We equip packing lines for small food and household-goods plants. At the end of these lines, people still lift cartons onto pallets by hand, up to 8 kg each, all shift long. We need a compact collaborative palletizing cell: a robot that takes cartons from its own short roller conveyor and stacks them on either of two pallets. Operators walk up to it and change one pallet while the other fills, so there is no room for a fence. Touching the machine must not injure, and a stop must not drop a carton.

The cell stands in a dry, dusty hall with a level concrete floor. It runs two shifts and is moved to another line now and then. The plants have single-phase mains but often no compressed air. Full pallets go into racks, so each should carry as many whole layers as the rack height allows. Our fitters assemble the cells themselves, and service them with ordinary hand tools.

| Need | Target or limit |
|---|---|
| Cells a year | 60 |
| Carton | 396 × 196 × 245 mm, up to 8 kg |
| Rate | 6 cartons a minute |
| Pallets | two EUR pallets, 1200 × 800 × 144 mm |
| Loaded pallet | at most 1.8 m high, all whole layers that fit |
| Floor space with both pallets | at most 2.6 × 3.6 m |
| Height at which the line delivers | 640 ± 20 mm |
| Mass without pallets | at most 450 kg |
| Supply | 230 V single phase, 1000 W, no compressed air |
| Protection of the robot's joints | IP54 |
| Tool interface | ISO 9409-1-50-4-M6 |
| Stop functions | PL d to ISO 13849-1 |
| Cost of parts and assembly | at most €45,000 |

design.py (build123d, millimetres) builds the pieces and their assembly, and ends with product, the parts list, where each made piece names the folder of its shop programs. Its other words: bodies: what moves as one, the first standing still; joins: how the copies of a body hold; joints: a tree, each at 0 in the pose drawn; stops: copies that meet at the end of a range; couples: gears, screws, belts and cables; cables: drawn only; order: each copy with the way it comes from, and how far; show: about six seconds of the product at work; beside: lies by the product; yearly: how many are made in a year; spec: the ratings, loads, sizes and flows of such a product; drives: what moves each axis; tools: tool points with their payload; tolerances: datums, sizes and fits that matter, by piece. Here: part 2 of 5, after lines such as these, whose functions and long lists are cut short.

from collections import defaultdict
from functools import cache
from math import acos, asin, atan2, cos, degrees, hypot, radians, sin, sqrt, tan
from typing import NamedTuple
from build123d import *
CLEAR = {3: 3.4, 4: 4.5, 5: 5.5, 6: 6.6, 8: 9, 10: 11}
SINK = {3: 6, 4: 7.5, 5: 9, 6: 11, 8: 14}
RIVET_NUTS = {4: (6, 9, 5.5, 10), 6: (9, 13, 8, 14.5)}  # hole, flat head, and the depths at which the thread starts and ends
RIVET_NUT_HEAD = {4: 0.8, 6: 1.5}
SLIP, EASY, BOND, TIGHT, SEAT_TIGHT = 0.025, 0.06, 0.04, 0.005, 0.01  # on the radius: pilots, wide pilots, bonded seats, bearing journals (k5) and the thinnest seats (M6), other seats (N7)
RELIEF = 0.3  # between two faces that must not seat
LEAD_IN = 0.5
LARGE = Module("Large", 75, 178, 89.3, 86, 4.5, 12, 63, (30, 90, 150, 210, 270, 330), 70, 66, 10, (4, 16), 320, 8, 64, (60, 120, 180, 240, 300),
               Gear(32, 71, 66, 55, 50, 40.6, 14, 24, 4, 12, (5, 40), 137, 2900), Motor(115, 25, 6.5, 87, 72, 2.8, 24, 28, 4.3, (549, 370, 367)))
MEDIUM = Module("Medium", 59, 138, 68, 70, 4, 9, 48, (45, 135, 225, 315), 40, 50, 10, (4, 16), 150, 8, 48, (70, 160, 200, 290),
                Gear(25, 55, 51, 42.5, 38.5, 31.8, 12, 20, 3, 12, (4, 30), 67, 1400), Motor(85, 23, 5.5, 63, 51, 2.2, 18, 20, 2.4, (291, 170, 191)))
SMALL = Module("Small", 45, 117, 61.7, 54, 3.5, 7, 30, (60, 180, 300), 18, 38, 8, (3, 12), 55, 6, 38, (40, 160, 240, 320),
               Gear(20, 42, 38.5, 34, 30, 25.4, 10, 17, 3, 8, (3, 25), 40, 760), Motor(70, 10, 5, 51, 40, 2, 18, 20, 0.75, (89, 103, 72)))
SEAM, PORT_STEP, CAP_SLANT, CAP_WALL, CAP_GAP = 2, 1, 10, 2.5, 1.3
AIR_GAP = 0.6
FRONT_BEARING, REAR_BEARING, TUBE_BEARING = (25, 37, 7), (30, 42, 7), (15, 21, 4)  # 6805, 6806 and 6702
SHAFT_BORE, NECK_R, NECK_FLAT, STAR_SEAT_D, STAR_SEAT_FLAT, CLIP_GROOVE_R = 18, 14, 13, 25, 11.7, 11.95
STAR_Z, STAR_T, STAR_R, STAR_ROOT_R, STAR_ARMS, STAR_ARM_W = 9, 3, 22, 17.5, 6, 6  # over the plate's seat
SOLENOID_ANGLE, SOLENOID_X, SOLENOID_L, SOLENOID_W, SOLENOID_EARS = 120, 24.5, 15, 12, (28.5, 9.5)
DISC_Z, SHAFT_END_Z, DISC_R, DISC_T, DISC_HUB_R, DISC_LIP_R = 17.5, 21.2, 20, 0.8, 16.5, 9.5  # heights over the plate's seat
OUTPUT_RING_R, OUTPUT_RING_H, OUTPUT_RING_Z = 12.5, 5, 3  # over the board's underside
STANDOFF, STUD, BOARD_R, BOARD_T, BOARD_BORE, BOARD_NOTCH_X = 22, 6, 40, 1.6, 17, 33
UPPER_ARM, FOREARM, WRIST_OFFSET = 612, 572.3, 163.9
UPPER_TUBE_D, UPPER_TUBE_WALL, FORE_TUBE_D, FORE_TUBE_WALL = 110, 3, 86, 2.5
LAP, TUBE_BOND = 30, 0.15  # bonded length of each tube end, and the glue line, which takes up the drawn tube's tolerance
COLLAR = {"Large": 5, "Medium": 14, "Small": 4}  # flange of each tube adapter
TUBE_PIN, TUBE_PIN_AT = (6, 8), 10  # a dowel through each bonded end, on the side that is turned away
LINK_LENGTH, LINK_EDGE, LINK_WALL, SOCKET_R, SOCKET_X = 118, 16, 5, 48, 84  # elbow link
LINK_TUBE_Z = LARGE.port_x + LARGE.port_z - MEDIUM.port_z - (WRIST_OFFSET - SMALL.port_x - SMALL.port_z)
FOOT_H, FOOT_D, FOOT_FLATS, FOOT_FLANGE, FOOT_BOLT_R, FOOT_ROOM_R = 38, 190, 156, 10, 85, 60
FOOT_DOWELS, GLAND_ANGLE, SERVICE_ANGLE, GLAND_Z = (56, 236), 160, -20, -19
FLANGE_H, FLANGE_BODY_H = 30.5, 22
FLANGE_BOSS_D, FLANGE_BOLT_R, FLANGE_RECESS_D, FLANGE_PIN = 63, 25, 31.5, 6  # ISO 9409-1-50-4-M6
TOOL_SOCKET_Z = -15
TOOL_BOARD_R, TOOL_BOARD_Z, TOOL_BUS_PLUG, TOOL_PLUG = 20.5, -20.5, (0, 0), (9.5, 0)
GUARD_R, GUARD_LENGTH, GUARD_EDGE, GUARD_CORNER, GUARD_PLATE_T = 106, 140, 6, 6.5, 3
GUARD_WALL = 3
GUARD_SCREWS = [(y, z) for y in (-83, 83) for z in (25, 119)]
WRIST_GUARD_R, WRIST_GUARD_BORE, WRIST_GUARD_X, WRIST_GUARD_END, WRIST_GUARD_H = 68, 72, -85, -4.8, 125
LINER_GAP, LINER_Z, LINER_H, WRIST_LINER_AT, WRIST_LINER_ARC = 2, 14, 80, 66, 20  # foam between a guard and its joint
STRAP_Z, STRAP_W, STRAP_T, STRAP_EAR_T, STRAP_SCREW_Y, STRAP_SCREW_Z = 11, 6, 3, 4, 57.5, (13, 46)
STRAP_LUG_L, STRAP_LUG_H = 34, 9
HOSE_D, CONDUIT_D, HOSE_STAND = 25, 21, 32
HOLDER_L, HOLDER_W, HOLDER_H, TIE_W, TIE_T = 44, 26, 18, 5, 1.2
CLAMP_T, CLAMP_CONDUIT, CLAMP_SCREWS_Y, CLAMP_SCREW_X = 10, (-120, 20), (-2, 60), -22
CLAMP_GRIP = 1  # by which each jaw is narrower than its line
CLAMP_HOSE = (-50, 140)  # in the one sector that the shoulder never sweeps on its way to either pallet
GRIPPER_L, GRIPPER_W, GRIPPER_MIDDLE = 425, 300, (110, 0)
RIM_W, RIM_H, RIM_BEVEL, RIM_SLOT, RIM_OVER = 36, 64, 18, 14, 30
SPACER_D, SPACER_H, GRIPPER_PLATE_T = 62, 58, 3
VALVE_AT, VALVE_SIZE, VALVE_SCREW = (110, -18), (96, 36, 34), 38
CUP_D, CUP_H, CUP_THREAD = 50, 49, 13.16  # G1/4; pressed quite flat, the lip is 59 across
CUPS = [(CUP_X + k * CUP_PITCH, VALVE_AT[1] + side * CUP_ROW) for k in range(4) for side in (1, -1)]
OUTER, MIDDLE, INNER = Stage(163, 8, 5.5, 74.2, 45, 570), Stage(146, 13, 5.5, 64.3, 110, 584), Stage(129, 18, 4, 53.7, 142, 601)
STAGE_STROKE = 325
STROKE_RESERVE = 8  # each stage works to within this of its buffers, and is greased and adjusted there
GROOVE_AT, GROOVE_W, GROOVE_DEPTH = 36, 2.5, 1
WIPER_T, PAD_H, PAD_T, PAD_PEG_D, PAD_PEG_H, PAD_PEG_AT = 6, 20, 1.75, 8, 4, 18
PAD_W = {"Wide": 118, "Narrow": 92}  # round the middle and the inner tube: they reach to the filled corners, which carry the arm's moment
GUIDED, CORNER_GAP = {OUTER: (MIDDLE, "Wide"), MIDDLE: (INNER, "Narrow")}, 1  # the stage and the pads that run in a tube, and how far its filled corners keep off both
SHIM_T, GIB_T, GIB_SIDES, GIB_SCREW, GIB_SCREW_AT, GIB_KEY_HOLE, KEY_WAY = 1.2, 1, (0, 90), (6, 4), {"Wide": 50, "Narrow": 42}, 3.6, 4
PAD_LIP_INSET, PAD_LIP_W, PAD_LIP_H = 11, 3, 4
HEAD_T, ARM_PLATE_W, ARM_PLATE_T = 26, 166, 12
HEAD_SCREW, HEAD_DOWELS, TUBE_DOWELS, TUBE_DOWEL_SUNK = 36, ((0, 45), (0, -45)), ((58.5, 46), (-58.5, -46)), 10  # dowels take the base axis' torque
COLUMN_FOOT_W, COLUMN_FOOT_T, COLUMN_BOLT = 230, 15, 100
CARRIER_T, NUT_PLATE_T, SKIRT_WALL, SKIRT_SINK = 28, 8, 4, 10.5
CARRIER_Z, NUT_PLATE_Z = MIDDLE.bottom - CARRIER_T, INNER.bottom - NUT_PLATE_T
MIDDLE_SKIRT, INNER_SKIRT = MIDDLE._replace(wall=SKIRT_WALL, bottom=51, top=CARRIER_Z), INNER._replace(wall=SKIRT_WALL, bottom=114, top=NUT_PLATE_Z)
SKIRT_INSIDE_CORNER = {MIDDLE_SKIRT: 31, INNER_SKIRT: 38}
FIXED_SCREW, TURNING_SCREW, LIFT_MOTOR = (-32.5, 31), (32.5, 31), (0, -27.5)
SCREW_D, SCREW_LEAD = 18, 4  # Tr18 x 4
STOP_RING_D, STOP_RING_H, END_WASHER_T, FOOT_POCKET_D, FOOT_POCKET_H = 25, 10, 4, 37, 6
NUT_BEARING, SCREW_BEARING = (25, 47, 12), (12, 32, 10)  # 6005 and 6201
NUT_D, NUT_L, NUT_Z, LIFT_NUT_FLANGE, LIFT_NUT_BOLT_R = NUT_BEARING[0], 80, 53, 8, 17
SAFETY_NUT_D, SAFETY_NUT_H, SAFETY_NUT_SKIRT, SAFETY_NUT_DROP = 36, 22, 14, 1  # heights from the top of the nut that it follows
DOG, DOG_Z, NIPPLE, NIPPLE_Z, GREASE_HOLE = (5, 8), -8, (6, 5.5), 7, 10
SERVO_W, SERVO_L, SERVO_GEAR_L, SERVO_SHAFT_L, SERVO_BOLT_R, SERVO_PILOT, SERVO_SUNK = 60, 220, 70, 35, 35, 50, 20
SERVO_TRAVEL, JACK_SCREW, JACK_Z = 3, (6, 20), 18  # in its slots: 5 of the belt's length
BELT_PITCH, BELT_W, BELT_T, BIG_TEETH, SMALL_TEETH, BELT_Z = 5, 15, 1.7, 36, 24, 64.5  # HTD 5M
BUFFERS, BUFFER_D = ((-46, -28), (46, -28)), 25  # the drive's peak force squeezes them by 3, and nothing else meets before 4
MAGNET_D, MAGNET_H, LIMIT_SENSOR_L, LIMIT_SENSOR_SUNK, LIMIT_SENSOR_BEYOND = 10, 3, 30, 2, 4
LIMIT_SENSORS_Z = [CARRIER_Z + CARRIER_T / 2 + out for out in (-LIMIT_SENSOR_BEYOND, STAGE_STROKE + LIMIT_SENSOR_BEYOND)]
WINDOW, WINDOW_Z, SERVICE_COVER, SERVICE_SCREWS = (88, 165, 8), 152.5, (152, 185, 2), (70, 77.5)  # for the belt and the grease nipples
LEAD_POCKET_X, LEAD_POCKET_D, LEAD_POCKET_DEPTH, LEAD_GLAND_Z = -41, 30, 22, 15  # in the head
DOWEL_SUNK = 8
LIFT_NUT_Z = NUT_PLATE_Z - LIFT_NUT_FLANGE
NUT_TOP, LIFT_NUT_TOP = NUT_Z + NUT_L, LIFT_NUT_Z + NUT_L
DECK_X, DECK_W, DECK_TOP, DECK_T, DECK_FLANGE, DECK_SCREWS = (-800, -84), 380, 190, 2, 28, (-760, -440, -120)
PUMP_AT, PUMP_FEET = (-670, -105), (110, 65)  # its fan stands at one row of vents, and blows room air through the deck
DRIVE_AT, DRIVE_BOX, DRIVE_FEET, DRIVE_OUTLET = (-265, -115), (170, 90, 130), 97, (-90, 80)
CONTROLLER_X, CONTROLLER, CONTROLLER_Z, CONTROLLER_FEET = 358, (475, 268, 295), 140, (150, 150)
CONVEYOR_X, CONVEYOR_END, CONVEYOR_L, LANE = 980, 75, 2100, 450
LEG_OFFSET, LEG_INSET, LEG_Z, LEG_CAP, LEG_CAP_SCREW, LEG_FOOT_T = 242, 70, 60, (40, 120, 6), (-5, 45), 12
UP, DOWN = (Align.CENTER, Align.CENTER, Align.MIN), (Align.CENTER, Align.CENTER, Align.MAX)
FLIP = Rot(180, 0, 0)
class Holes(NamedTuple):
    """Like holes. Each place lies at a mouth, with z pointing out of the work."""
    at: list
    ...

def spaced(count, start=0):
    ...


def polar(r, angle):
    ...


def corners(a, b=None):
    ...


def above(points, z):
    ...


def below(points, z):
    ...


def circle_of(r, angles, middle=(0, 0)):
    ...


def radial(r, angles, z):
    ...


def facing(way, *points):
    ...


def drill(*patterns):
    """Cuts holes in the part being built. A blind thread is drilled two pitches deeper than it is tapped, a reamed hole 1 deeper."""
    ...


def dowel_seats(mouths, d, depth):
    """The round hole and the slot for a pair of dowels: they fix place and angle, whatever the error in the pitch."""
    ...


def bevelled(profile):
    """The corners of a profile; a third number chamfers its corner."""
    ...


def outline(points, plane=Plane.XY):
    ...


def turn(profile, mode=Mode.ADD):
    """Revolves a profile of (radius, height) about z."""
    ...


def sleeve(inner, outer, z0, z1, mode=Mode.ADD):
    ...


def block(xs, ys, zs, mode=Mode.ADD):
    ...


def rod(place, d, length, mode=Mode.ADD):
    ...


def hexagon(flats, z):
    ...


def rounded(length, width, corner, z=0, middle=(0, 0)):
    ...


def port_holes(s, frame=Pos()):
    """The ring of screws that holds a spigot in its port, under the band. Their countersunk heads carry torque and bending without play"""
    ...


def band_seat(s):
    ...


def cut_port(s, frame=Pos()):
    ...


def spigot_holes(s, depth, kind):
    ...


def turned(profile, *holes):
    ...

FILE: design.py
def make_rotor(s):
    m = s.motor
    with BuildPart() as rotor:
        sleeve(m.bore / 2, m.gap_d / 2 - AIR_GAP, s.stack_z - 2, s.stack_top + 2)
        with Locations((0, 0, s.stack_z - 2)), PolarLocations(m.gap_d / 2 - AIR_GAP, m.poles):
            Box(5, 0.5, m.stack + 4, align=UP, mode=Mode.SUBTRACT)  # between the magnets
    return rotor.part


BRAKE_PIN = Pos(STAR_R + 0.8, 0, SOLENOID_W / 2) * Rot(0, 90, 0)


def make_brake_solenoid():
    x, y = SOLENOID_EARS
    with BuildPart() as frame:
        block((SOLENOID_X, SOLENOID_X + SOLENOID_L), (-SOLENOID_W / 2, SOLENOID_W / 2), (0, SOLENOID_W))
        extrude(rounded(7, 2 * y + 7, 3, 0, (x, 0)), 2)
        drill(Holes(above([(x, -y), (x, y)], 2), CLEAR[3], 2))
        rod(BRAKE_PIN, 4.05, SOLENOID_L - 1, Mode.SUBTRACT)
    return frame.part


def make_brake_pin():
    """Drawn in, as it is with the power on; its spring pushes it 4 out, between the star wheel's arms."""
    with BuildPart() as pin:
        rod(BRAKE_PIN, 4, SOLENOID_L - 1)
    return pin.part


DISC_SEAT = SHAFT_END_Z - DISC_Z
DISC_THREAD = Holes(radial(DISC_HUB_R, [180], DISC_SEAT - 1.6), 3, DISC_HUB_R - STAR_SEAT_D / 2 + 0.3)


def make_encoder_disc():
    """Its lip lies on the shaft's end face, which sets the reading gap and holds it square, and reaches on over the outer ring of the cable tube's bearing, to keep that in its seat.
    Its set screw is loosened to renew the brake"""
    bore, top, land = STAR_SEAT_D / 2 + SEAT_TIGHT, DISC_SEAT + DISC_T, TUBE_BEARING[1] / 2 + LEAD_IN
    return turned([(bore, 0, 0.3), (DISC_HUB_R, 0), (DISC_HUB_R, DISC_SEAT), (DISC_R, DISC_SEAT), (DISC_R, top), (DISC_LIP_R, top), (DISC_LIP_R, DISC_SEAT + RELIEF),
                   (land, DISC_SEAT + RELIEF), (land, DISC_SEAT), (bore, DISC_SEAT)], DISC_THREAD)


OUTPUT_RING_THREAD = Holes(radial(OUTPUT_RING_R, [270], OUTPUT_RING_H / 2), 3, OUTPUT_RING_R - TUBE_BEARING[0] / 2 + 0.3)


def make_output_encoder_ring():
    """Its set screw is loosened to take the board out."""
    with BuildPart() as ring:
        sleeve(TUBE_BEARING[0] / 2 + SEAT_TIGHT, OUTPUT_RING_R, 0, OUTPUT_RING_H)
        drill(OUTPUT_RING_THREAD)
    return ring.part


def make_reader(height):
    with BuildPart() as reader:
        Box(5, 5, height, align=UP)
    return reader.part


# ================================================================ links
def adapter_profile(s, tube_d, tube_wall):
    """A spigot for a joint's port at one end, a plug for the tube at the other."""
    plug, collar = tube_d / 2 - tube_wall - TUBE_BOND, COLLAR[s.name]
    mouth, bore = s.spigot_r - s.spigot_h, min(plug - 3.5, s.spigot_r - s.spigot_h)
    step = [(bore, 0), (mouth, 0)] if mouth > bore else [(plug - 3.5, collar - 2), (mouth, collar - 2)]
    return [(mouth, RELIEF - s.spigot_h, LEAD_IN), (s.spigot_r - SLIP, RELIEF - s.spigot_h, 0.8), (s.spigot_r - SLIP, 0), (s.port_r, 0), (s.port_r, collar, LEAD_IN),
            (plug, collar), (plug, collar + LAP, 0.8), (plug - 3.5, collar + LAP, LEAD_IN), *step]


def pin_holes(r, wall, *heights):
    """Reamed through both walls in the bonding jig, which holds the link's two joint axes parallel. The dowel keeps that angle, and holds the link if its glue fails."""
    return Holes([at for z in heights for at in radial(r, [0], z)], TUBE_PIN[0], wall + 0.5, "ream")


ADAPTERS = {s.name: (adapter_profile(s, d, wall), spigot_holes(s, s.spigot_h + 0.5, "tap through"), pin_holes(d / 2 - wall - TUBE_BOND, 3.5, COLLAR[s.name] + TUBE_PIN_AT))
            for s, d, wall in ((LARGE, UPPER_TUBE_D, UPPER_TUBE_WALL), (MEDIUM, UPPER_TUBE_D, UPPER_TUBE_WALL), (SMALL, FORE_TUBE_D, FORE_TUBE_WALL))}


def make_large_tube_adapter():
    return turned(*ADAPTERS["Large"])


def make_medium_tube_adapter():
    return turned(*ADAPTERS["Medium"])


def make_small_tube_adapter():
    return turned(*ADAPTERS["Small"])


UPPER_TUBE_L = UPPER_ARM - LARGE.port_x - COLLAR["Large"] - MEDIUM.port_x - COLLAR["Medium"]
FORE_TUBE_L = FOREARM - (SOCKET_X - LAP + 10) - SMALL.port_x - COLLAR["Small"]
UPPER_TUBE_PINS = pin_holes(UPPER_TUBE_D / 2, UPPER_TUBE_WALL, TUBE_PIN_AT, UPPER_TUBE_L - TUBE_PIN_AT)
FORE_TUBE_PINS = pin_holes(FORE_TUBE_D / 2, FORE_TUBE_WALL, TUBE_PIN_AT, FORE_TUBE_L - TUBE_PIN_AT)


def arm_tube(d, wall, length, pins):
    with BuildPart() as tube:
        sleeve(d / 2 - wall, d / 2, 0, length)
        drill(pins)
    return tube.part


def make_upper_arm_tube():
    return arm_tube(UPPER_TUBE_D, UPPER_TUBE_WALL, UPPER_TUBE_L, UPPER_TUBE_PINS)


def make_forearm_tube():
    return arm_tube(FORE_TUBE_D, FORE_TUBE_WALL, FORE_TUBE_L, FORE_TUBE_PINS)


LINK_SOCKET = Pos(0, 0, -LINK_TUBE_Z) * Rot(0, 90, 0) * Rot(0, 0, 180)
SOCKET_FLOOR = SOCKET_X - LAP + 10
LINK_PIN = Holes(below([(SOCKET_FLOOR + TUBE_PIN_AT, 0)], -LINK_TUBE_Z - SOCKET_R), TUBE_PIN[0], SOCKET_R - FORE_TUBE_D / 2 + 0.5, "ream")


def link_body(wall, r, socket_r, mouth_z, mouth_x):
    """The elbow link's outside, or with a wall its cored inside."""
    with BuildPart() as body:
        rod(Pos(0, 0, wall - LINK_LENGTH), 2 * r, LINK_LENGTH - wall + mouth_z)
        fillet(body.edges().sort_by(Axis.Z)[0], LINK_EDGE - wall)
        rod(LINK_SOCKET, 2 * socket_r, mouth_x)
    return body.part


def link_room(mouth_z, mouth_x):
    with BuildPart() as room:
        add(link_body(LINK_WALL, MEDIUM.port_r - LINK_WALL, FORE_TUBE_D / 2 - 3, -MEDIUM.spigot_h - 6, mouth_x))
        rod(Pos(0, 0, -MEDIUM.spigot_h - 7), 2 * (MEDIUM.spigot_r - 4), MEDIUM.spigot_h + 7 + mouth_z)
    return room.part


@cache
def make_elbow_link():
    bore = FORE_TUBE_D / 2 + TUBE_BOND
    with BuildPart() as link:
        add(link_body(0, MEDIUM.port_r, SOCKET_R, 0, SOCKET_X))
        add(link_room(0, SOCKET_X), mode=Mode.SUBTRACT)
        cut_port(MEDIUM)
        socket = [(0, SOCKET_FLOOR), (bore, SOCKET_FLOOR), (bore, SOCKET_X - LEAD_IN), (bore + LEAD_IN, SOCKET_X), (0, SOCKET_X)]
        revolve(LINK_SOCKET * outline(socket, Plane.XZ), Axis(LINK_SOCKET), mode=Mode.SUBTRACT)
        drill(port_holes(MEDIUM), LINK_PIN)
    return link.part


FOOT_PROFILE = [(FOOT_ROOM_R, -FOOT_H, LEAD_IN), (FOOT_D / 2, -FOOT_H, LEAD_IN), (FOOT_D / 2, FOOT_FLANGE - FOOT_H, LEAD_IN), (LARGE.port_r, FOOT_FLANGE - FOOT_H),
                *band_seat(LARGE), (LARGE.spigot_r, 0, LEAD_IN), (LARGE.spigot_r, -LARGE.spigot_h), (FOOT_ROOM_R, -LARGE.spigot_h)]
FOOT_DOWEL_HOLE, FOOT_DOWEL_SLOT = dowel_seats(above(circle_of(FOOT_BOLT_R, FOOT_DOWELS), FOOT_FLANGE - FOOT_H), 8, FOOT_FLANGE)
FOOT_HOLES = {"bolts": Holes(above(circle_of(FOOT_BOLT_R, spaced(4, 45)), FOOT_FLANGE - FOOT_H), 8.5, FOOT_FLANGE),
              "dowel": FOOT_DOWEL_HOLE, "slot": FOOT_DOWEL_SLOT,
              "port": port_holes(LARGE),
              "glands": Holes(radial(LARGE.port_r, (GLAND_ANGLE, SERVICE_ANGLE), GLAND_Z), 12, LARGE.port_r - FOOT_ROOM_R + 1, "tap through", (17, 1), 1.5)}


def make_arm_foot():
    with BuildPart() as foot:
        turn(FOOT_PROFILE)
        with Locations((0, 0, -FOOT_H)):
            Box(FOOT_FLATS, FOOT_FLATS, FOOT_H, align=UP, mode=Mode.INTERSECT)
        drill(*FOOT_HOLES.values())
    return foot.part


TOOL_PROFILE = [(0, 6 - FLANGE_H), (FLANGE_RECESS_D / 2, 6 - FLANGE_H), (FLANGE_RECESS_D / 2, -FLANGE_H, LEAD_IN), (FLANGE_BOSS_D / 2, -FLANGE_H, LEAD_IN),
                (FLANGE_BOSS_D / 2, -FLANGE_BODY_H), (SMALL.port_r, -FLANGE_BODY_H, 1.5), *band_seat(SMALL), (SMALL.spigot_r, 0, LEAD_IN),
                (SMALL.spigot_r, -SMALL.spigot_h), (TOOL_BOARD_R + 0.5, -SMALL.spigot_h), (TOOL_BOARD_R + 0.5, TOOL_BOARD_Z),
                (TOOL_BOARD_R - 1.5, TOOL_BOARD_Z), (TOOL_BOARD_R - 1.5, TOOL_BOARD_Z - 1), (0, TOOL_BOARD_Z - 1)]
TOOL_BOLTS = circle_of(FLANGE_BOLT_R, spaced(4, 45))
TOOL_HOLES = {"bolts": Holes(below(TOOL_BOLTS, -FLANGE_H), 6, 11, "tap"),
              "pin": Holes(below([(-FLANGE_BOLT_R, 0)], -FLANGE_H), FLANGE_PIN, 7, "ream"),
              "port": port_holes(SMALL),
              "socket": Holes(radial(SMALL.port_r, [0], TOOL_SOCKET_Z), 10, SMALL.port_r - TOOL_BOARD_R + 1, "tap through", (11.5, 1), 0.75)}  # the socket's plug passes the core hole


def make_tool_flange():
    with BuildPart() as flange:
        turn(TOOL_PROFILE)
        drill(*TOOL_HOLES.values())
    return flange.part


def make_tool_board():
    """Makes the tool's 24 V from the 48 V rail, switches four outputs and reads an input"""
    with BuildPart() as board:
        Cylinder(TOOL_BOARD_R, BOARD_T, align=UP)
    return board.part


def make_gland():
    return turned([(4, -8), (6, -8), (6, 0), (8, 0), (8, 5), (7, 5), (7, 16, 2), (4, 16)])


def make_service_socket():
    with BuildPart() as socket:
        turn([(0, -8), (6, -8), (6, 0), (8, 0), (8, 14), (6, 14), (6, 24), (8, 24), (8, 42, 1), (0, 42)])
    return socket.part


def make_tool_socket():
    return turned([(0, -8), (5, -8), (5, 0), (5.5, 0), (5.5, 2), (5, 2), (5, 9, 1), (0, 9)])


# ================================================================ guards and hose holders
class Guard(NamedTuple):
    """A hollow horseshoe. Its legs end at end_x, and it bears through a foam liner on a housing round the z axis."""
    centre_x: float
    outer: float
    inner: float
    end_x: float
    seat_r: float
    height: float
    screws: list

    holes = property(lambda s: Holes(facing((1, 0, 0), *[(s.end_x, y, z) for y, z in s.screws]), RIVET_NUTS[4][0], GUARD_WALL + 1))


STRAP_SCREWS = [(side * STRAP_SCREW_Y, z) for z in (*STRAP_SCREW_Z, *[2 * SMALL.port_z - z for z in STRAP_SCREW_Z]) for side in (-1, 1)]
ELBOW_GUARD = Guard(0, GUARD_R, MEDIUM.r + LINER_GAP, SOCKET_X - RIVET_NUT_HEAD[4], MEDIUM.r + LINER_GAP, GUARD_LENGTH, GUARD_SCREWS)
WRIST_GUARD = Guard(WRIST_GUARD_X, WRIST_GUARD_R, WRIST_GUARD_BORE / 2, WRIST_GUARD_END, SMALL.r + LINER_GAP, WRIST_GUARD_H, STRAP_SCREWS)


def guard_body(g, wall):
    """The outside of a guard, or with a wall its inside."""
    with BuildPart() as body:
        with BuildSketch(Plane.XY.offset(SEAM + wall)) as shoe:
            with Locations((g.centre_x, 0)):
                for r, mode in ((g.outer - wall, Mode.ADD), (g.inner + wall, Mode.SUBTRACT)):
                    Circle(r, mode=mode)
                    Rectangle(2 * g.outer, 2 * r, align=(Align.MIN, Align.CENTER), mode=mode)
            if g.seat_r > g.inner:
                Circle(g.seat_r + wall, mode=Mode.SUBTRACT)
            with Locations((g.end_x - wall, 0)):
                Rectangle(2 * g.outer, 2 * g.outer, align=(Align.MIN, Align.CENTER), mode=Mode.SUBTRACT)
            fillet([corner for corner in shoe.vertices() if corner.X > g.centre_x + 1], GUARD_CORNER - wall)
        extrude(amount=g.height - 2 * wall)
        ends = body.edges().group_by(Axis.Z)
        fillet(ends[0] + ends[-1], GUARD_EDGE - wall)
    return body.part


def guard(g):
    with BuildPart() as shell:
        add(guard_body(g, 0))
        add(guard_body(g, GUARD_WALL), mode=Mode.SUBTRACT)
        drill(g.holes)
    return shell.part


def make_elbow_guard():
    return guard(ELBOW_GUARD)


def make_wrist_guard():
    return guard(WRIST_GUARD)


def make_liner(g, thickness, arc):
    """Stuck onto a joint, at its free thickness. The guard squeezes it by 1, which takes up the moulding's tolerance."""
    with BuildPart() as liner:
        outer = g.seat_r + 1
        section = [(outer - thickness, LINER_Z), (outer, LINER_Z), (outer, LINER_Z + LINER_H), (outer - thickness, LINER_Z + LINER_H)]
        revolve(Rot(0, 0, 180 - arc / 2) * outline(section, Plane.XZ), Axis.Z, arc)
    return liner.part


def guard_plate(tube_d, tube_z):
    """Bears on the collar at the tube's end and draws the guard down onto the joint. Its y runs along the joint's axis."""
    with BuildPart() as plate:
        with BuildSketch():
            with Locations((0, SEAM + GUARD_LENGTH / 2)):
                RectangleRounded(2 * GUARD_R - 4, GUARD_LENGTH - 6, 8)
            with Locations((0, tube_z)):
                Circle(tube_d / 2 + 0.4, mode=Mode.SUBTRACT)
                Rectangle(tube_d + 0.8, tube_z, align=(Align.CENTER, Align.MAX), mode=Mode.SUBTRACT)
            with Locations(*GUARD_SCREWS):
                Circle(CLEAR[4] / 2 + 0.25, mode=Mode.SUBTRACT)
        extrude(amount=GUARD_PLATE_T)
    return plate.part


def make_upper_guard_plate():
    return guard_plate(UPPER_TUBE_D, MEDIUM.port_z)


def make_forearm_guard_plate():
    return guard_plate(FORE_TUBE_D, LINK_TUBE_Z)


def make_guard_switch():
    with BuildPart() as switch:
        extrude(rounded(14, 40, 3), 12)
    return switch.part


STRAP_X = WRIST_GUARD_END + RIVET_NUT_HEAD[4]
STRAP_HOLES = Holes(facing((1, 0, 0), *[(STRAP_X + STRAP_EAR_T, y, z) for y, z in STRAP_SCREWS[:4]]), CLEAR[4] + 0.5, STRAP_EAR_T)


def make_guard_strap():
    """One lies under the wrist's port, and one, turned over, above it. Their lugs lie on the port's flanks, so that the guard cannot be turned."""
    edge, top = STRAP_SCREW_Y + 7, SMALL.port_z - 0.5
    with BuildPart() as strap:
        turn([(SMALL.r, STRAP_Z), (SMALL.r + STRAP_T, STRAP_Z), (SMALL.r + STRAP_T, STRAP_Z + STRAP_W), (SMALL.r + 1.2, STRAP_Z + STRAP_W), (SMALL.r, STRAP_Z + STRAP_W - SMALL.blend)])  # clear of the port's blend
        split(bisect_by=Plane.YZ)
        for side in (-1, 1):
            block((STRAP_X, STRAP_X + STRAP_EAR_T), sorted((side * SMALL.r, side * edge)), (STRAP_SCREW_Z[0] - 6, top))
            lug = [(0, edge), (0, SMALL.r - 4), (STRAP_LUG_L, SMALL.r - 4), (STRAP_LUG_L, SMALL.r + 3)]
            extrude(outline([(x, side * y) for x, y in lug], Plane.XY.offset(top)), -STRAP_LUG_H)
        rod(Pos(), 2 * SMALL.r, top, Mode.SUBTRACT)
        rod(Pos(0, 0, SMALL.port_z) * Rot(0, 90, 0), 2 * SMALL.port_r + 0.3, STRAP_LUG_L, Mode.SUBTRACT)
        drill(STRAP_HOLES)
    return strap.part


def tie_loop(tube_r, grown):
    """The way of a cable tie round a tube and over the holder's floor."""
    x, y, r = tube_r + 2 + grown, HOLDER_W / 2 + grown / 2, tube_r + grown
    tangent = polar(r, degrees(atan2(y, x) + acos(r / hypot(x, y))))
    with BuildSketch(Plane.XY.offset(-TIE_W / 2)) as loop:
        Circle(r)
        Polygon((0, 0), (tangent[0], -tangent[1]), (x, -y), (x, y), tangent, align=None)
    return loop.sketch


def make_cable_tie(tube_d):
    with BuildPart() as tie:
        extrude(tie_loop(tube_d / 2, TIE_T), TIE_W)
        block((-tube_d / 2 - 7, -tube_d / 2), (-4, 4), (-4, 4))
        extrude(tie_loop(tube_d / 2, 0), TIE_W, mode=Mode.SUBTRACT)
    return tie.part


def hose_holder(tube_d):
    r = tube_d / 2
    with BuildPart() as holder:
        block((r - 3, r + HOLDER_H), (-HOLDER_W / 2, HOLDER_W / 2), (-HOLDER_L / 2, HOLDER_L / 2))
        fillet(holder.edges().filter_by(Axis.X), 3)
        rod(Pos(r + HOSE_STAND, 0, -7), HOSE_D + 9, 14)
        rod(Pos(r + HOSE_STAND, 0, -HOLDER_L), HOSE_D + 0.6, 2 * HOLDER_L, Mode.SUBTRACT)
        rod(Pos(0, 0, -HOLDER_L), tube_d, 2 * HOLDER_L, Mode.SUBTRACT)
        block((r + 2, r + 4.5), (-HOLDER_W, HOLDER_W), (-TIE_W / 2 - 0.5, TIE_W / 2 + 0.5), Mode.SUBTRACT)
    return holder.part


def make_upper_hose_holder():
    return hose_holder(UPPER_TUBE_D)


def make_forearm_hose_holder():
    return hose_holder(FORE_TUBE_D)


CLAMP_SEATS = facing((-1, 0, 0), *[(-ARM_PLATE_W / 2, y, ARM_PLATE_T / 2) for y in CLAMP_SCREWS_Y]) + facing((0, 1, 0), (CLAMP_SCREW_X, ARM_PLATE_W / 2, ARM_PLATE_T / 2))
CLAMP_HOLES = Holes([at * Pos(0, 0, CLAMP_T) for at in CLAMP_SEATS], CLEAR[4], CLAMP_T)


def make_column_hose_clamp():
    """It lies round a corner of the arm plate. Hose and conduit snap into its two jaws, which squeeze them and so bear their weight."""
    edge = ARM_PLATE_W / 2
    with BuildPart() as clamp:
        block((-edge - CLAMP_T, -edge), (CLAMP_SCREWS_Y[0] - 6, edge), (0, ARM_PLATE_T))
        block((-edge - CLAMP_T, CLAMP_SCREW_X + 6), (edge, edge + CLAMP_T), (0, ARM_PLATE_T))
        for at, outward, reach, d in ((CLAMP_HOSE, 90, CLAMP_HOSE[1], HOSE_D), (CLAMP_CONDUIT, 180, -CLAMP_CONDUIT[0], CONDUIT_D)):
            with Locations(Pos(*at) * Rot(0, 0, outward)):
                Box(reach - edge, 16, ARM_PLATE_T, align=(Align.MAX, Align.CENTER, Align.MIN))
                Cylinder(d / 2 + 5, ARM_PLATE_T, align=UP)
                Cylinder((d - CLAMP_GRIP) / 2, ARM_PLATE_T, align=UP, mode=Mode.SUBTRACT)
                Box(d, 0.76 * d, ARM_PLATE_T, align=(Align.MIN, Align.CENTER, Align.MIN), mode=Mode.SUBTRACT)
        drill(CLAMP_HOLES)
    return clamp.part


# ================================================================ gripper
SPACER_PROFILE = [(19, 0, LEAD_IN), (SPACER_D / 2, 0, LEAD_IN), (SPACER_D / 2, SPACER_H, LEAD_IN), (FLANGE_RECESS_D / 2 - SLIP, SPACER_H),
                  (FLANGE_RECESS_D / 2 - SLIP, SPACER_H + 4, LEAD_IN), (12, SPACER_H + 4), (12, SPACER_H - 6), (19, SPACER_H - 6)]
GRIPPER_PINS = circle_of(FLANGE_BOLT_R, (15, 180))  # the plate goes on one way only
SPACER_HOLES = {"bolts": Holes(above(TOOL_BOLTS, SPACER_H), CLEAR[6], SPACER_H), "flange": Holes(above([(-FLANGE_BOLT_R, 0)], SPACER_H), FLANGE_PIN + 0.05, 8, "ream"),
                "plate": Holes(below(GRIPPER_PINS, 0), FLANGE_PIN, 9, "ream")}
GRIPPER_PIN_SEATS = dowel_seats(above(GRIPPER_PINS, 0), FLANGE_PIN, GRIPPER_PLATE_T)


def make_gripper_spacer():
    return turned(SPACER_PROFILE, *SPACER_HOLES.values())


VALVE_SCREWS = [(VALVE_AT[0] + side * VALVE_SCREW, VALVE_AT[1]) for side in (-1, 1)]


def make_gripper_plate():
    inset = 2 * (RIM_W - RIM_SLOT)
    with BuildPart() as plate:
        with BuildSketch():
            with Locations(GRIPPER_MIDDLE):
                RectangleRounded(GRIPPER_L - inset, GRIPPER_W - inset, 3)
            for points, d in ((CUPS, CUP_THREAD + 0.34), (TOOL_BOLTS, CLEAR[6]), (VALVE_SCREWS, CLEAR[4])):
                with Locations(*points):
                    Circle(d / 2, mode=Mode.SUBTRACT)
            for x, y, length, width in ((240, 54, 80, 96), (240, -54, 80, 96), (77, 89, 200, 40), (-54, 0, 22, 190), (176, VALVE_AT[1], 26, 76)):  # windows
                with Locations((x, y)):
                    RectangleRounded(length, width, 10, mode=Mode.SUBTRACT)
        extrude(amount=-GRIPPER_PLATE_T)
        drill(*GRIPPER_PIN_SEATS)
    return plate.part


RIM_SECTION = bevelled([(0, RIM_OVER, 4), (0, RIM_OVER - RIM_H + RIM_BEVEL), (-RIM_BEVEL + 4, RIM_OVER - RIM_H), (-RIM_W, RIM_OVER - RIM_H), (-RIM_W, -GRIPPER_PLATE_T),
                        (RIM_SLOT - RIM_W, -GRIPPER_PLATE_T), (RIM_SLOT - RIM_W, 0), (-RIM_W, 0), (-RIM_W, RIM_OVER, 2)])


def rim(length):
    """A mitred length of padded edge along x; its outside lies at y = 0."""
    with BuildPart() as edge:
        extrude(outline(RIM_SECTION, Plane.YZ), length / 2, both=True)
        for side in (-1, 1):
            split(bisect_by=Plane((side * length / 2, 0, 0), z_dir=(side, -1, 0)), keep=Keep.BOTTOM)
    return edge.part


def make_long_gripper_rim():
    return rim(GRIPPER_L)


def make_short_gripper_rim():
    return rim(GRIPPER_W)


def make_cup_fitting():
    with BuildPart() as fitting:
        extrude(hexagon(17, 0), -6)
        Cylinder(6, 15, align=DOWN)
        Cylinder(CUP_THREAD / 2, 9.5, align=UP)
        Hole(3)
    return fitting.part


def make_suction_cup():
    """At its free height. Vacuum draws it in by 18, until the carton lies close under the rim."""
    outside = [(9.2, -6), (9.2, -15), (23, -24.6), (23, -26.7), (13.7, -38), (CUP_D / 2, -CUP_H)]
    return turned(outside + [(r - 3.2, z) for r, z in outside[::-1]])


def make_cup_elbow():
    with BuildPart() as elbow:
        extrude(hexagon(17, 0), 11)
        Cylinder(6.5, 24, align=UP)
        rod(Pos(0, 0, 17) * Rot(0, 90, 0), 11, 19)
        Cylinder(CUP_THREAD / 2, 8, align=UP, mode=Mode.SUBTRACT)
        Cylinder(2.5, 19, align=UP, mode=Mode.SUBTRACT)
        rod(Pos(0, 0, 17) * Rot(0, 90, 0), 6, 19, Mode.SUBTRACT)
    return elbow.part


VALVE_THREADS = Holes(below([(-VALVE_SCREW, 0), (VALVE_SCREW, 0)], 0), 4, 8)


def make_valve_block():
    length, width, height = VALVE_SIZE
    with BuildPart() as valves:
        Box(length, width, 24, align=UP)
        for x in (0, 28):
            for ys in ((-16, -1), (1, 16)):
                block((x - 8, x + 12), ys, (24, height))  # each zone's valve has a coil to grip and one to let go
        rod(Pos(-30, 0, 24), 18, height - 24)  # inlet
        drill(VALVE_THREADS)
    return valves.part


# ================================================================ column
def tube_hollow(stage, stock=0):
    """The inside of a column tube: its corners are filled for the screws, and where it guides a stage, right up to the pads' ends"""
    half, diagonal = stage.width / 2 - stage.wall - stock, 2 * stage.screw - 6 * sqrt(2)
    side = [(half, diagonal - half)]
    if stage in GUIDED:
        guided, size = GUIDED[stage]
        flat, step = PAD_W[size] / 2 + CORNER_GAP, guided.width / 2 + CORNER_GAP
        side = [(half, flat), (step, flat + half - step), (step, diagonal - step)]
    quarter = side + [(b, a) for a, b in reversed(side)]
    return [(x * a, y * b) for x, y in corners(1) for a, b in (quarter if x == y else reversed(quarter))]


def tube_section(stage):
    with BuildSketch() as section:
        RectangleRounded(stage.width, stage.width, stage.corner)
        with PolarLocations(stage.width / 2, 4), Locations((0, -GROOVE_AT), (0, GROOVE_AT)):
            Rectangle(2 * GROOVE_DEPTH, GROOVE_W, mode=Mode.SUBTRACT)
        Polygon(*tube_hollow(stage), align=None, mode=Mode.SUBTRACT)
    return section.sketch


def pad_places(skirt):
    return radial(skirt.width / 2, spaced(4), PAD_H / 2)


def beside(places, apart):
    return [at * Pos(0, side * apart, 0) for at in places for side in (-1, 1)]


def over_gibs(stage, size, z):
    """The places in line with the gib screws, on a tube's outside."""
    return beside(radial(stage.width / 2, GIB_SIDES, z - stage.bottom), GIB_SCREW_AT[size])


def upper_pad_z(stage):
    return stage.top + PAD_LIP_W - PAD_H / 2


def upper_gib_threads(stage, size):
    return Holes(over_gibs(stage, size, upper_pad_z(stage)), GIB_SCREW[0], stage.wall, "tap through")

def key_ways(stage, skirt, size):
    """At the upper end of the working stroke, a key passes through these and the pads to the lower gib screws."""
    return Holes(over_gibs(stage, size, skirt.bottom + PAD_H / 2 + STAGE_STROKE - STROKE_RESERVE), KEY_WAY, stage.wall)


def grease_holes(stage, *nuts):
    return Holes(facing((0, 1, 0), *[(at[0], stage.width / 2, top + NIPPLE_Z - stage.bottom) for at, top in nuts]), GREASE_HOLE, stage.wall)


WINDOW_AT = Plane((0, OUTER.width / 2, WINDOW_Z - OUTER.bottom), (-1, 0, 0), (0, 1, 0)).location
SERVICE_THREADS = Holes([WINDOW_AT * Pos(*at) for at in corners(*SERVICE_SCREWS)], 4, 7, "tap")
LIMIT_THREADS = Holes([at for z in LIMIT_SENSORS_Z for at in radial(OUTER.width / 2, [0], z - OUTER.bottom)], 8, OUTER.wall, "tap through", pitch=1)
WALL_HOLES = {OUTER: [upper_gib_threads(OUTER, "Wide"), key_ways(OUTER, MIDDLE_SKIRT, "Wide"), LIMIT_THREADS, SERVICE_THREADS],
              MIDDLE: [upper_gib_threads(MIDDLE, "Narrow"), key_ways(MIDDLE, INNER_SKIRT, "Narrow"), grease_holes(MIDDLE, (FIXED_SCREW, NUT_TOP), (TURNING_SCREW, LIFT_NUT_TOP + STROKE_RESERVE))],
              INNER: [grease_holes(INNER, (TURNING_SCREW, LIFT_NUT_TOP)), Holes(above(TUBE_DOWELS, INNER.top - INNER.bottom), 5, TUBE_DOWEL_SUNK, "ream")]}


def tube_holes(stage):
    return [Holes(below(corners(stage.screw), 0), 6, 20, "tap"), Holes(above(corners(stage.screw), stage.top - stage.bottom), 6 if stage is INNER else 5, 20, "tap"), *WALL_HOLES[stage]]


def column_tube(stage):
    """The faces that pads run on are machined: inside on the outer tube, outside on the inner one, and both on the middle one."""
    with BuildPart() as tube:
        extrude(tube_section(stage), stage.top - stage.bottom)
        drill(*tube_holes(stage))
        if stage is OUTER:
            extrude(WINDOW_AT * rounded(*WINDOW), -stage.wall, mode=Mode.SUBTRACT)
        if stage is INNER:  # reamer and drill run on under the dowels
            mouths = above(TUBE_DOWELS, stage.top - stage.bottom)
            drill(Holes(mouths, 5, TUBE_DOWEL_SUNK + 0.5), Holes(mouths, 4.8, TUBE_DOWEL_SUNK + 1, "blind"))
    return tube.part


def make_outer_column_tube():
    return column_tube(OUTER)


def make_middle_column_tube():
    return column_tube(MIDDLE)


def make_inner_column_tube():
    return column_tube(INNER)


def skirt_holes(skirt, size, sunk_by):
    return {"tube": Holes(below(corners(skirt.screw), 0), CLEAR[6], skirt.top - skirt.bottom, sink=(SKIRT_SINK, sunk_by)),
            "pegs": Holes(beside(pad_places(skirt), PAD_PEG_AT), PAD_PEG_D, skirt.wall + 0.5),
            "gibs": Holes(over_gibs(skirt, size, skirt.bottom + PAD_H / 2), GIB_SCREW[0], 12, "tap through")}


SKIRT_HOLES = {MIDDLE_SKIRT: skirt_holes(MIDDLE_SKIRT, "Wide", 15), INNER_SKIRT: skirt_holes(INNER_SKIRT, "Narrow", 7)}


def column_skirt(skirt):
    """A ring as wide as its stage, under the stage's floor"""
    inside, height = skirt.width - 2 * skirt.wall, skirt.top - skirt.bottom
    with BuildPart() as ring:
        extrude(rounded(skirt.width, skirt.width, skirt.corner), height)
        extrude(rounded(inside, inside, SKIRT_INSIDE_CORNER[skirt]), height, mode=Mode.SUBTRACT)
        drill(*SKIRT_HOLES[skirt].values())
    return ring.part


def make_middle_skirt():
    return column_skirt(MIDDLE_SKIRT)


def make_inner_skirt():
    return column_skirt(INNER_SKIRT)


def make_service_cover():
    """On the column's far side"""
    width, height, t = SERVICE_COVER
    with BuildPart() as cover:
        extrude(rounded(width, height, 5), t)
        drill(Holes(above(corners(*SERVICE_SCREWS), t), CLEAR[4] + 0.5, t))
    return cover.part


def pad_body(size, peg_h):
    """Its chamfer leads it over the grease, the key holes and the window's edge."""
    with BuildPart() as pad:
        extrude(rounded(PAD_H, PAD_W[size], 3), PAD_T)
        chamfer(pad.edges().group_by(Axis.Z)[-1], LEAD_IN)
        with Locations(*beside([Pos()], PAD_PEG_AT)):
            Cylinder(PAD_PEG_D / 2 - 0.05, peg_h, align=DOWN)
    return pad.part


def pad_key_ways(size):
    return Holes(beside([Pos(0, 0, PAD_T)], GIB_SCREW_AT[size]), KEY_WAY, PAD_T)


def glide_pad(size):
    """Its two pegs pass through its shim or gib into the skirt"""
    with BuildPart() as pad:
        add(pad_body(size, PAD_PEG_H))
        drill(pad_key_ways(size))
    return pad.part


def make_wide_glide_pad():
    return glide_pad("Wide")


def make_narrow_glide_pad():
    return glide_pad("Narrow")


def make_pad_backing(size, t):
    """A laminated shim, or the blank of a gib."""
    with BuildPart() as strip:
        extrude(rounded(PAD_H - 2 * PAD_LIP_W - 1, PAD_W[size], 2), t)
        drill(Holes(beside([Pos(0, 0, t)], PAD_PEG_AT), PAD_PEG_D + 0.2, t))
    return strip.part


def gib(size):
    """It spreads the force of its two screws over the pad"""
    with BuildPart() as strip:
        add(make_pad_backing(size, GIB_T))
        drill(Holes(beside([Pos(0, 0, GIB_T)], GIB_SCREW_AT[size]), GIB_KEY_HOLE, GIB_T))
    return strip.part


def make_wide_gib():
    return gib("Wide")


def make_narrow_gib():
    return gib("Narrow")


def upper_pad_places(stage):
    return [at * Rot(0, 180, 0) for at in radial(stage.width / 2 - stage.wall, spaced(4), upper_pad_z(stage))]


def upper_glide_pad(size):
    """Hangs by its lip on a tube's upper edge, and carries its shim or gib on two short pegs"""
    with BuildPart() as pad:
        add(pad_body(size, GIB_T))
        extrude(rounded(PAD_LIP_W, PAD_W[size] - 2 * PAD_LIP_INSET, 1, 0, ((PAD_H - PAD_LIP_W) / 2, 0)), -PAD_LIP_H)
    return pad.part


def make_wide_upper_glide_pad():
    return upper_glide_pad("Wide")


def make_narrow_upper_glide_pad():
    return upper_glide_pad("Narrow")


def wiper_holes(stage):
    return Holes(above(corners(stage.screw), WIPER_T), CLEAR[5], WIPER_T)


def wiper_recess(stage, pad_w):
    """Length, width and corner of the two crossed recesses for the pads' heads."""
    return stage.width - 2 * stage.wall + 2 * (PAD_LIP_H - SHIM_T) + 0.6, pad_w + 0.6, 3.5


def wiper_blank(stage, guided):
    with BuildPart() as blank:
        extrude(rounded(stage.width + 2, stage.width + 2, stage.corner), WIPER_T)
        extrude(rounded(guided.width + 1.4, guided.width + 1.4, guided.corner + 0.7), WIPER_T, mode=Mode.SUBTRACT)
        drill(wiper_holes(stage))
    return blank.part


def wiper(stage, guided, pad_w):
    """The black rim of a tube. It holds the four upper glide pads down against the drag of the next tube."""
    length, width, corner = wiper_recess(stage, pad_w)
    with BuildPart() as rim_:
        add(wiper_blank(stage, guided))
        for size in ((length, width), (width, length)):
            extrude(rounded(*size, corner), PAD_LIP_W, mode=Mode.SUBTRACT)
    return rim_.part


def make_outer_wiper_rim():
    return wiper(OUTER, MIDDLE, PAD_W["Wide"])


def make_middle_wiper_rim():
    return wiper(MIDDLE, INNER, PAD_W["Narrow"])


HEAD_HOLES = {"tube": Holes(above(corners(INNER.screw), HEAD_T), CLEAR[6], HEAD_T, sink=(SINK[6], 12)), "plate": Holes(above(corners(HEAD_SCREW), HEAD_T), 8, 16, "tap"),
              "plate dowels": Holes(above(HEAD_DOWELS, HEAD_T), 8, DOWEL_SUNK, "ream"), "tube dowels": Holes(above(TUBE_DOWELS, HEAD_T), 5, HEAD_T, "ream")}
LEAD_GLAND = Holes(radial(INNER.width / 2, [180], LEAD_GLAND_Z), 12, INNER.width / 2 + LEAD_POCKET_X - LEAD_POCKET_D / 2 + 2, "tap through", pitch=1.5)


def make_column_head():
    with BuildPart() as head:
        extrude(rounded(INNER.width, INNER.width, INNER.corner), HEAD_T)
        rod(Pos(LEAD_POCKET_X, 0), LEAD_POCKET_D, LEAD_POCKET_DEPTH, Mode.SUBTRACT)  # the servo's lead turns here
        drill(*HEAD_HOLES.values(), LEAD_GLAND)
    return head.part


ARM_PLATE_HOLES = {"head": Holes(above(corners(HEAD_SCREW), ARM_PLATE_T), CLEAR[8], ARM_PLATE_T),
                   "foot": Holes(above(circle_of(FOOT_BOLT_R, spaced(4, 45)), ARM_PLATE_T), 8, ARM_PLATE_T, "tap through"),
                   "dowels": Holes(above(circle_of(FOOT_BOLT_R, FOOT_DOWELS), ARM_PLATE_T), 8, DOWEL_SUNK, "ream"),
                   "clamp": Holes(CLAMP_SEATS, 4, 8, "tap")}
HEAD_DOWEL_SEATS = dowel_seats(below(HEAD_DOWELS, 0), 8, DOWEL_SUNK + 0.5)


def make_arm_plate():
    with BuildPart() as plate:
        extrude(rounded(ARM_PLATE_W, ARM_PLATE_W, 2), ARM_PLATE_T)
        drill(*ARM_PLATE_HOLES.values(), *HEAD_DOWEL_SEATS)
    return plate.part


ANCHOR_SCREWS = circle_of(14, spaced(4, 45), FIXED_SCREW)
COLUMN_BOLTS = corners(COLUMN_BOLT) + circle_of(COLUMN_BOLT, spaced(4))
COLUMN_FOOT_HOLES = {"tube": Holes(below(corners(OUTER.screw), 0), CLEAR[6], COLUMN_FOOT_T, sink=(SINK[6], 7)),
                     "screw": Holes(below(ANCHOR_SCREWS, 0), CLEAR[4], COLUMN_FOOT_T, sink=(SINK[4], 4.5)),
                     "base": Holes(below(COLUMN_BOLTS, 0), CLEAR[8], COLUMN_FOOT_T),
                     "buffers": Holes(below(BUFFERS, 0), 5, COLUMN_FOOT_T, "tap through")}
FOOT_POCKETS = [(at, FOOT_POCKET_D, FOOT_POCKET_H) for at in (FIXED_SCREW, TURNING_SCREW)]


def make_column_foot():
    with BuildPart() as foot:
        extrude(rounded(COLUMN_FOOT_W, COLUMN_FOOT_W, 10), COLUMN_FOOT_T)
        for at, d, depth in FOOT_POCKETS:
            rod(Pos(*at, COLUMN_FOOT_T - depth), d, depth, Mode.SUBTRACT)
        drill(*COLUMN_FOOT_HOLES.values())
    return foot.part


SERVO_BOLTS = circle_of(SERVO_BOLT_R, spaced(4, 45), LIFT_MOTOR)
# The nut's bearings are tight on the nut, which turns under the belt's pull, and slide into their seats as far as the shoulders
CARRIER_SEATS = [(at, bearing[1] + 2 * fit, bearing[2], bearing[1] - 6)  # place, diameter and depth of two seats, bore between them
                 for at, bearing, fit in ((FIXED_SCREW, NUT_BEARING, SEAT_TIGHT), (TURNING_SCREW, SCREW_BEARING, -SEAT_TIGHT))]
JACK_AT = facing((0, 1, 0), (LIFT_MOTOR[0], LIFT_MOTOR[1] + SERVO_W / 2 + JACK_SCREW[1], JACK_Z))[0]
JACK_SUNK = MIDDLE.width / 2 - JACK_AT.position.Y
CARRIER_HOLES = {"tube": Holes(below(corners(MIDDLE.screw), 0), CLEAR[6], CARRIER_T),
                 "servo": Holes([at * Rot(0, 0, 90) for at in below(SERVO_BOLTS, 0)], CLEAR[5], CARRIER_T - SERVO_SUNK, "slot", travel=SERVO_TRAVEL),
                 "pilot": Holes([Pos(*LIFT_MOTOR) * FLIP * Rot(0, 0, 90)], SERVO_PILOT + 2 * EASY, CARRIER_T - SERVO_SUNK, "slot", travel=SERVO_TRAVEL),
                 "buffers": Holes(above(BUFFERS, CARRIER_T), 5, 8, "tap"),
                 "magnet": Holes(radial(MIDDLE.width / 2, [0], CARRIER_T / 2), MAGNET_D + 0.2, MAGNET_H, "blind"),
                 "key": Holes([JACK_AT * Pos(0, 0, JACK_SUNK)], CLEAR[6], JACK_SUNK, "blind"),
                 "jack": Holes([JACK_AT], JACK_SCREW[0], JACK_SCREW[1], "tap through")}


def make_lift_carrier():
    """The floor of the middle tube. It carries the turning nut, the turning screw and the servo, which a jack screw pushes along its slots to tension the belt"""
    with BuildPart() as carrier:
        extrude(rounded(MIDDLE.width, MIDDLE.width, MIDDLE.corner), CARRIER_T)
        extrude(rounded(SERVO_W + 2, SERVO_W + 2 + SERVO_TRAVEL, 6.5, CARRIER_T, LIFT_MOTOR), -SERVO_SUNK, mode=Mode.SUBTRACT)
        for at, outside, width, bore in CARRIER_SEATS:
            rod(Pos(*at), bore, CARRIER_T, Mode.SUBTRACT)
            for mouth in above([at], CARRIER_T) + below([at], 0):
                with Locations(mouth):
                    Cylinder(outside / 2, width, align=DOWN, mode=Mode.SUBTRACT)
                    Cone(outside / 2, outside / 2 + LEAD_IN, LEAD_IN, align=DOWN, mode=Mode.SUBTRACT)
        drill(*CARRIER_HOLES.values())
    return carrier.part


LIFT_NUT_BOLTS = circle_of(LIFT_NUT_BOLT_R, spaced(4), TURNING_SCREW)
NUT_PLATE_HOLES = [Holes(above(LIFT_NUT_BOLTS, NUT_PLATE_T), 4, NUT_PLATE_T, "tap through"), Holes(above(corners(INNER.screw), NUT_PLATE_T), CLEAR[6], NUT_PLATE_T)]


def make_nut_plate():
    """The floor of the inner tube, cut out round the servo and the fixed screw"""
    with BuildPart() as plate:
        with BuildSketch():
            RectangleRounded(INNER.width, INNER.width, INNER.corner)
            with Locations((LIFT_MOTOR[0], LIFT_MOTOR[1] - 20)):
                RectangleRounded(SERVO_W + 6, SERVO_W + 46, 6, mode=Mode.SUBTRACT)
            for at, d in ((FIXED_SCREW, SAFETY_NUT_D + 2), (TURNING_SCREW, NUT_D + 0.5)):
                with Locations(at):
                    Circle(d / 2, mode=Mode.SUBTRACT)
        extrude(amount=NUT_PLATE_T)
        drill(*NUT_PLATE_HOLES)
    return plate.part


JOURNAL_END, JOURNAL_FLAT, SET_SCREW_FLAT = (49, 56), 5.2, 1
FIXED_SCREW_Z = OUTER.bottom - FOOT_POCKET_H
FIXED_SCREW_TOP, TURNING_SCREW_TOP = (top + SAFETY_NUT_H + STAGE_STROKE + STOP_RING_H for top in (NUT_TOP, LIFT_NUT_TOP))
ANCHOR_THREADS = Holes(below(circle_of(14, spaced(4, 45)), FIXED_SCREW_Z), 4, FOOT_POCKET_H)


def end_thread(top):
    """For the end washer, which goes on after the nut and its stop ring."""
    return Holes([Pos(0, 0, top)], 6, 15)


def make_fixed_lead_screw():
    r = SCREW_D / 2
    return turned([(0, FIXED_SCREW_Z), (18, FIXED_SCREW_Z), (18, OUTER.bottom), (r, OUTER.bottom), (r, FIXED_SCREW_TOP, LEAD_IN), (0, FIXED_SCREW_TOP)], ANCHOR_THREADS, end_thread(FIXED_SCREW_TOP))


def dog_slots(top):
    return Holes(radial(NUT_D / 2, (0, 180), top + DOG_Z), DOG[0] + 0.2, (NUT_D - SCREW_D) / 2 + 0.5, "slot", travel=2 * SAFETY_NUT_DROP)


def make_turning_nut():
    bore, r = SCREW_D / 2 + 0.1, NUT_D / 2
    with BuildPart() as nut:
        turn([(bore, NUT_Z), (18, NUT_Z), (18, NUT_Z + 3), (r, NUT_Z + 3), (r, MIDDLE.bottom), (r - 0.55, MIDDLE.bottom), (r - 0.55, MIDDLE.bottom + 1.3),
              (r, MIDDLE.bottom + 1.3), (r, NUT_TOP, LEAD_IN), (bore, NUT_TOP)])
        block((-r, r), (r - SET_SCREW_FLAT, r), (NUT_PULLEY.screw_z - 4, NUT_PULLEY.screw_z + 4), Mode.SUBTRACT)
        drill(dog_slots(NUT_TOP))
    return nut.part


DOG_THREADS = Holes(radial(SAFETY_NUT_D / 2, (0, 180), DOG_Z), DOG[0], (SAFETY_NUT_D - NUT_D) / 2 + 0.3)
NIPPLE_SEAT = Holes(radial(SAFETY_NUT_D / 2, [90], NIPPLE_Z), *NIPPLE)


def make_safety_nut():
    """It runs without load on top of its nut, held by two dogs, and feeds it with grease. If the nut's thread wears by 1 or strips, the nut hangs on the dogs"""
    bore, r, skirt = SCREW_D / 2 + 0.1, SAFETY_NUT_D / 2, NUT_D / 2 + 0.1
    return turned([(skirt, -SAFETY_NUT_SKIRT, LEAD_IN), (r, -SAFETY_NUT_SKIRT, LEAD_IN), (r, SAFETY_NUT_H, LEAD_IN), (bore, SAFETY_NUT_H), (bore, 2), (skirt, 2)],
                  DOG_THREADS, NIPPLE_SEAT, Holes(NIPPLE_SEAT.at, 2, r - bore + 0.5))


def make_grease_nipple():
    """Its ball and spring are left off"""
    d, length = NIPPLE
    return turned([(0.8, -length), (d / 2, -length, LEAD_IN), (d / 2, 0), (2.2, 0), (0.8, -1.4)])


def make_turning_lead_screw():
    r, journal, top = SCREW_D / 2, SCREW_BEARING[0] / 2, TURNING_SCREW_TOP
    with BuildPart() as screw:
        turn([(0, JOURNAL_END[0]), (5, JOURNAL_END[0], LEAD_IN), (5, JOURNAL_END[1] + 1), (journal, JOURNAL_END[1] + 1), (journal, MIDDLE.bottom), (r, MIDDLE.bottom), (r, top, LEAD_IN), (0, top)])
        drill(end_thread(top))
        block((JOURNAL_FLAT, r), (-r, r), (JOURNAL_END[0], CARRIER_Z), Mode.SUBTRACT)
    return screw.part


LIFT_NUT_HOLES = Holes(below(circle_of(LIFT_NUT_BOLT_R, spaced(4)), LIFT_NUT_Z), CLEAR[4], LIFT_NUT_FLANGE)


def make_lift_nut():
    bore = SCREW_D / 2 + 0.1
    return turned([(bore, LIFT_NUT_Z), (22, LIFT_NUT_Z), (22, NUT_PLATE_Z), (NUT_D / 2, NUT_PLATE_Z), (NUT_D / 2, LIFT_NUT_TOP, LEAD_IN), (bore, LIFT_NUT_TOP)],
                  LIFT_NUT_HOLES, dog_slots(LIFT_NUT_TOP))


def pulley_radius(teeth):
    """Over the teeth, which lie 0.57 under the pitch line."""
    return teeth * BELT_PITCH / 6.2832 - 0.57


class Pulley(NamedTuple):
    teeth: int
    bore: float
    hub_r: float
    zs: tuple
    screw_z: float = 0  # a set screw on a flat, or else a flat in the bore

    thread = property(lambda s: Holes(radial(s.hub_r, [90], s.screw_z), 4, s.hub_r - s.bore / 2 + 0.5))


NUT_PULLEY = Pulley(BIG_TEETH, NUT_D, 17.5, (NUT_Z + 3, CARRIER_Z), 77)
SCREW_PULLEY = Pulley(BIG_TEETH, SCREW_BEARING[0], 9, (JOURNAL_END[1], CARRIER_Z))
SERVO_PULLEY = Pulley(SMALL_TEETH, 14, 12, (BELT_Z - BELT_W / 2 - 1, CARRIER_Z), 77)


def make_pulley(p):
    """Only the servo's pulley has flanges: with the servo slid in, the belt goes on over the other two."""
    r, half = pulley_radius(p.teeth), BELT_W / 2 + 0.3
    with BuildPart() as pulley:
        turn([(p.bore / 2, p.zs[0]), (p.hub_r, p.zs[0]), (p.hub_r, p.zs[1], 1.5 if p is NUT_PULLEY else 0.3), (p.bore / 2, p.zs[1])])  # it bears on the inner ring only
        sleeve(p.bore / 2, r, BELT_Z - half, BELT_Z + half)
        for flange in (BELT_Z - half - 0.7, BELT_Z + half) if p is SERVO_PULLEY else ():
            sleeve(p.bore / 2, r + 2.5, flange, flange + 0.7)
        if p.screw_z:
            drill(p.thread)
        else:
            block((JOURNAL_FLAT, p.bore / 2 + 1), (-4, 4), (p.zs[0] + 1, p.zs[1] - 1))
    return pulley.part


def belt_loop(*wheels):
    """The outline round wheels, each a middle and a radius, in anticlockwise order."""
    spans = list(zip(wheels, wheels[1:] + wheels[:1]))
    leaves = [degrees(atan2(b[1] - a[1], b[0] - a[0]) - acos((ra - rb) / hypot(b[0] - a[0], b[1] - a[1]))) for (a, ra), (b, rb) in spans]
    with BuildSketch() as loop:
        with BuildLine():
            for k, ((a, ra), (b, rb)) in enumerate(spans):
                CenterArc(a, ra, leaves[k - 1], (leaves[k] - leaves[k - 1]) % 360)
                Line(*circle_of(ra, [leaves[k]], a), *circle_of(rb, [leaves[k]], b))
        make_face()
    return loop.sketch


def make_lift_belt():
    """Round all three pulleys, with 7 teeth in mesh on the servo's. Its teeth are left off"""
    pulleys = (LIFT_MOTOR, SMALL_TEETH), (TURNING_SCREW, BIG_TEETH), (FIXED_SCREW, BIG_TEETH)
    with BuildPart() as belt:
        for grown, mode in ((BELT_T, Mode.ADD), (0, Mode.SUBTRACT)):
            extrude(belt_loop(*[(at, pulley_radius(teeth) + grown) for at, teeth in pulleys]), BELT_W / 2, both=True, mode=mode)
    return belt.part


SERVO_THREADS = Holes(below(circle_of(SERVO_BOLT_R, spaced(4, 45)), 0), 5, 10)


def make_lift_servo():
    with BuildPart() as servo:
        extrude(rounded(SERVO_W, SERVO_W, 6), SERVO_L - 30)
        sleeve(SERVO_W / 2 - 1, SERVO_W, 22, SERVO_GEAR_L - 15, Mode.SUBTRACT)  # the gear is round between its flanges
        rod(Pos(0, 0, SERVO_L - 30), SERVO_W - 4, 30)  # encoder
        rod(Pos(0, 0, -3), SERVO_PILOT, 3)
        rod(Pos(0, 0, -3), 14.2, SERVO_GEAR_L + 100, Mode.SUBTRACT)
        rod(Pos(0, 0, SERVO_GEAR_L + 15), 31, 70, Mode.SUBTRACT)
        drill(SERVO_THREADS)
    return servo.part


def make_servo_shaft():
    """Output shaft, gear and rotor are drawn as one"""
    rotor = SERVO_GEAR_L + 15.2, SERVO_GEAR_L + 84.8
    with BuildPart() as shaft:
        turn([(0, -SERVO_SHAFT_L), (7, -SERVO_SHAFT_L, LEAD_IN), (7, rotor[0]), (15, rotor[0]), (15, rotor[1]), (7, rotor[1]), (7, rotor[1] + 11), (0, rotor[1] + 11)])
        block((-7, 7), (7 - SET_SCREW_FLAT, 7), (-SERVO_SHAFT_L, -5), Mode.SUBTRACT)
    return shaft.part


def make_magnet():
    return turned([(0, 0), (MAGNET_D / 2, 0, 0.2), (MAGNET_D / 2, MAGNET_H, 0.2), (0, MAGNET_H)])


def make_lift_sensor():
    return turned([(0, 0), (4, 0), (4, LIMIT_SENSOR_L), (0, LIMIT_SENSOR_L)])


# ================================================================ base
DECK_SCREW_Y = DECK_W / 2 + DECK_FLANGE - 10
PUMP_SCREWS = [(PUMP_AT[0] + x, PUMP_AT[1] + y) for x, y in corners(*PUMP_FEET)]
DRIVE_SCREWS = [(DRIVE_AT[0] + side * DRIVE_FEET, DRIVE_AT[1]) for side in (-1, 1)]
CONTROLLER_SCREWS = [(CONTROLLER_X + x, y) for x, y in corners(*CONTROLLER_FEET)]
DECK_SCREW_POINTS = [(x, side * DECK_SCREW_Y) for x in DECK_SCREWS for side in (-1, 1)]
STAND_Y = (CONVEYOR_END - LEG_INSET, CONVEYOR_END - CONVEYOR_L + LEG_INSET)
LEG_X = (CONVEYOR_X - LEG_OFFSET, CONVEYOR_X + LEG_OFFSET)
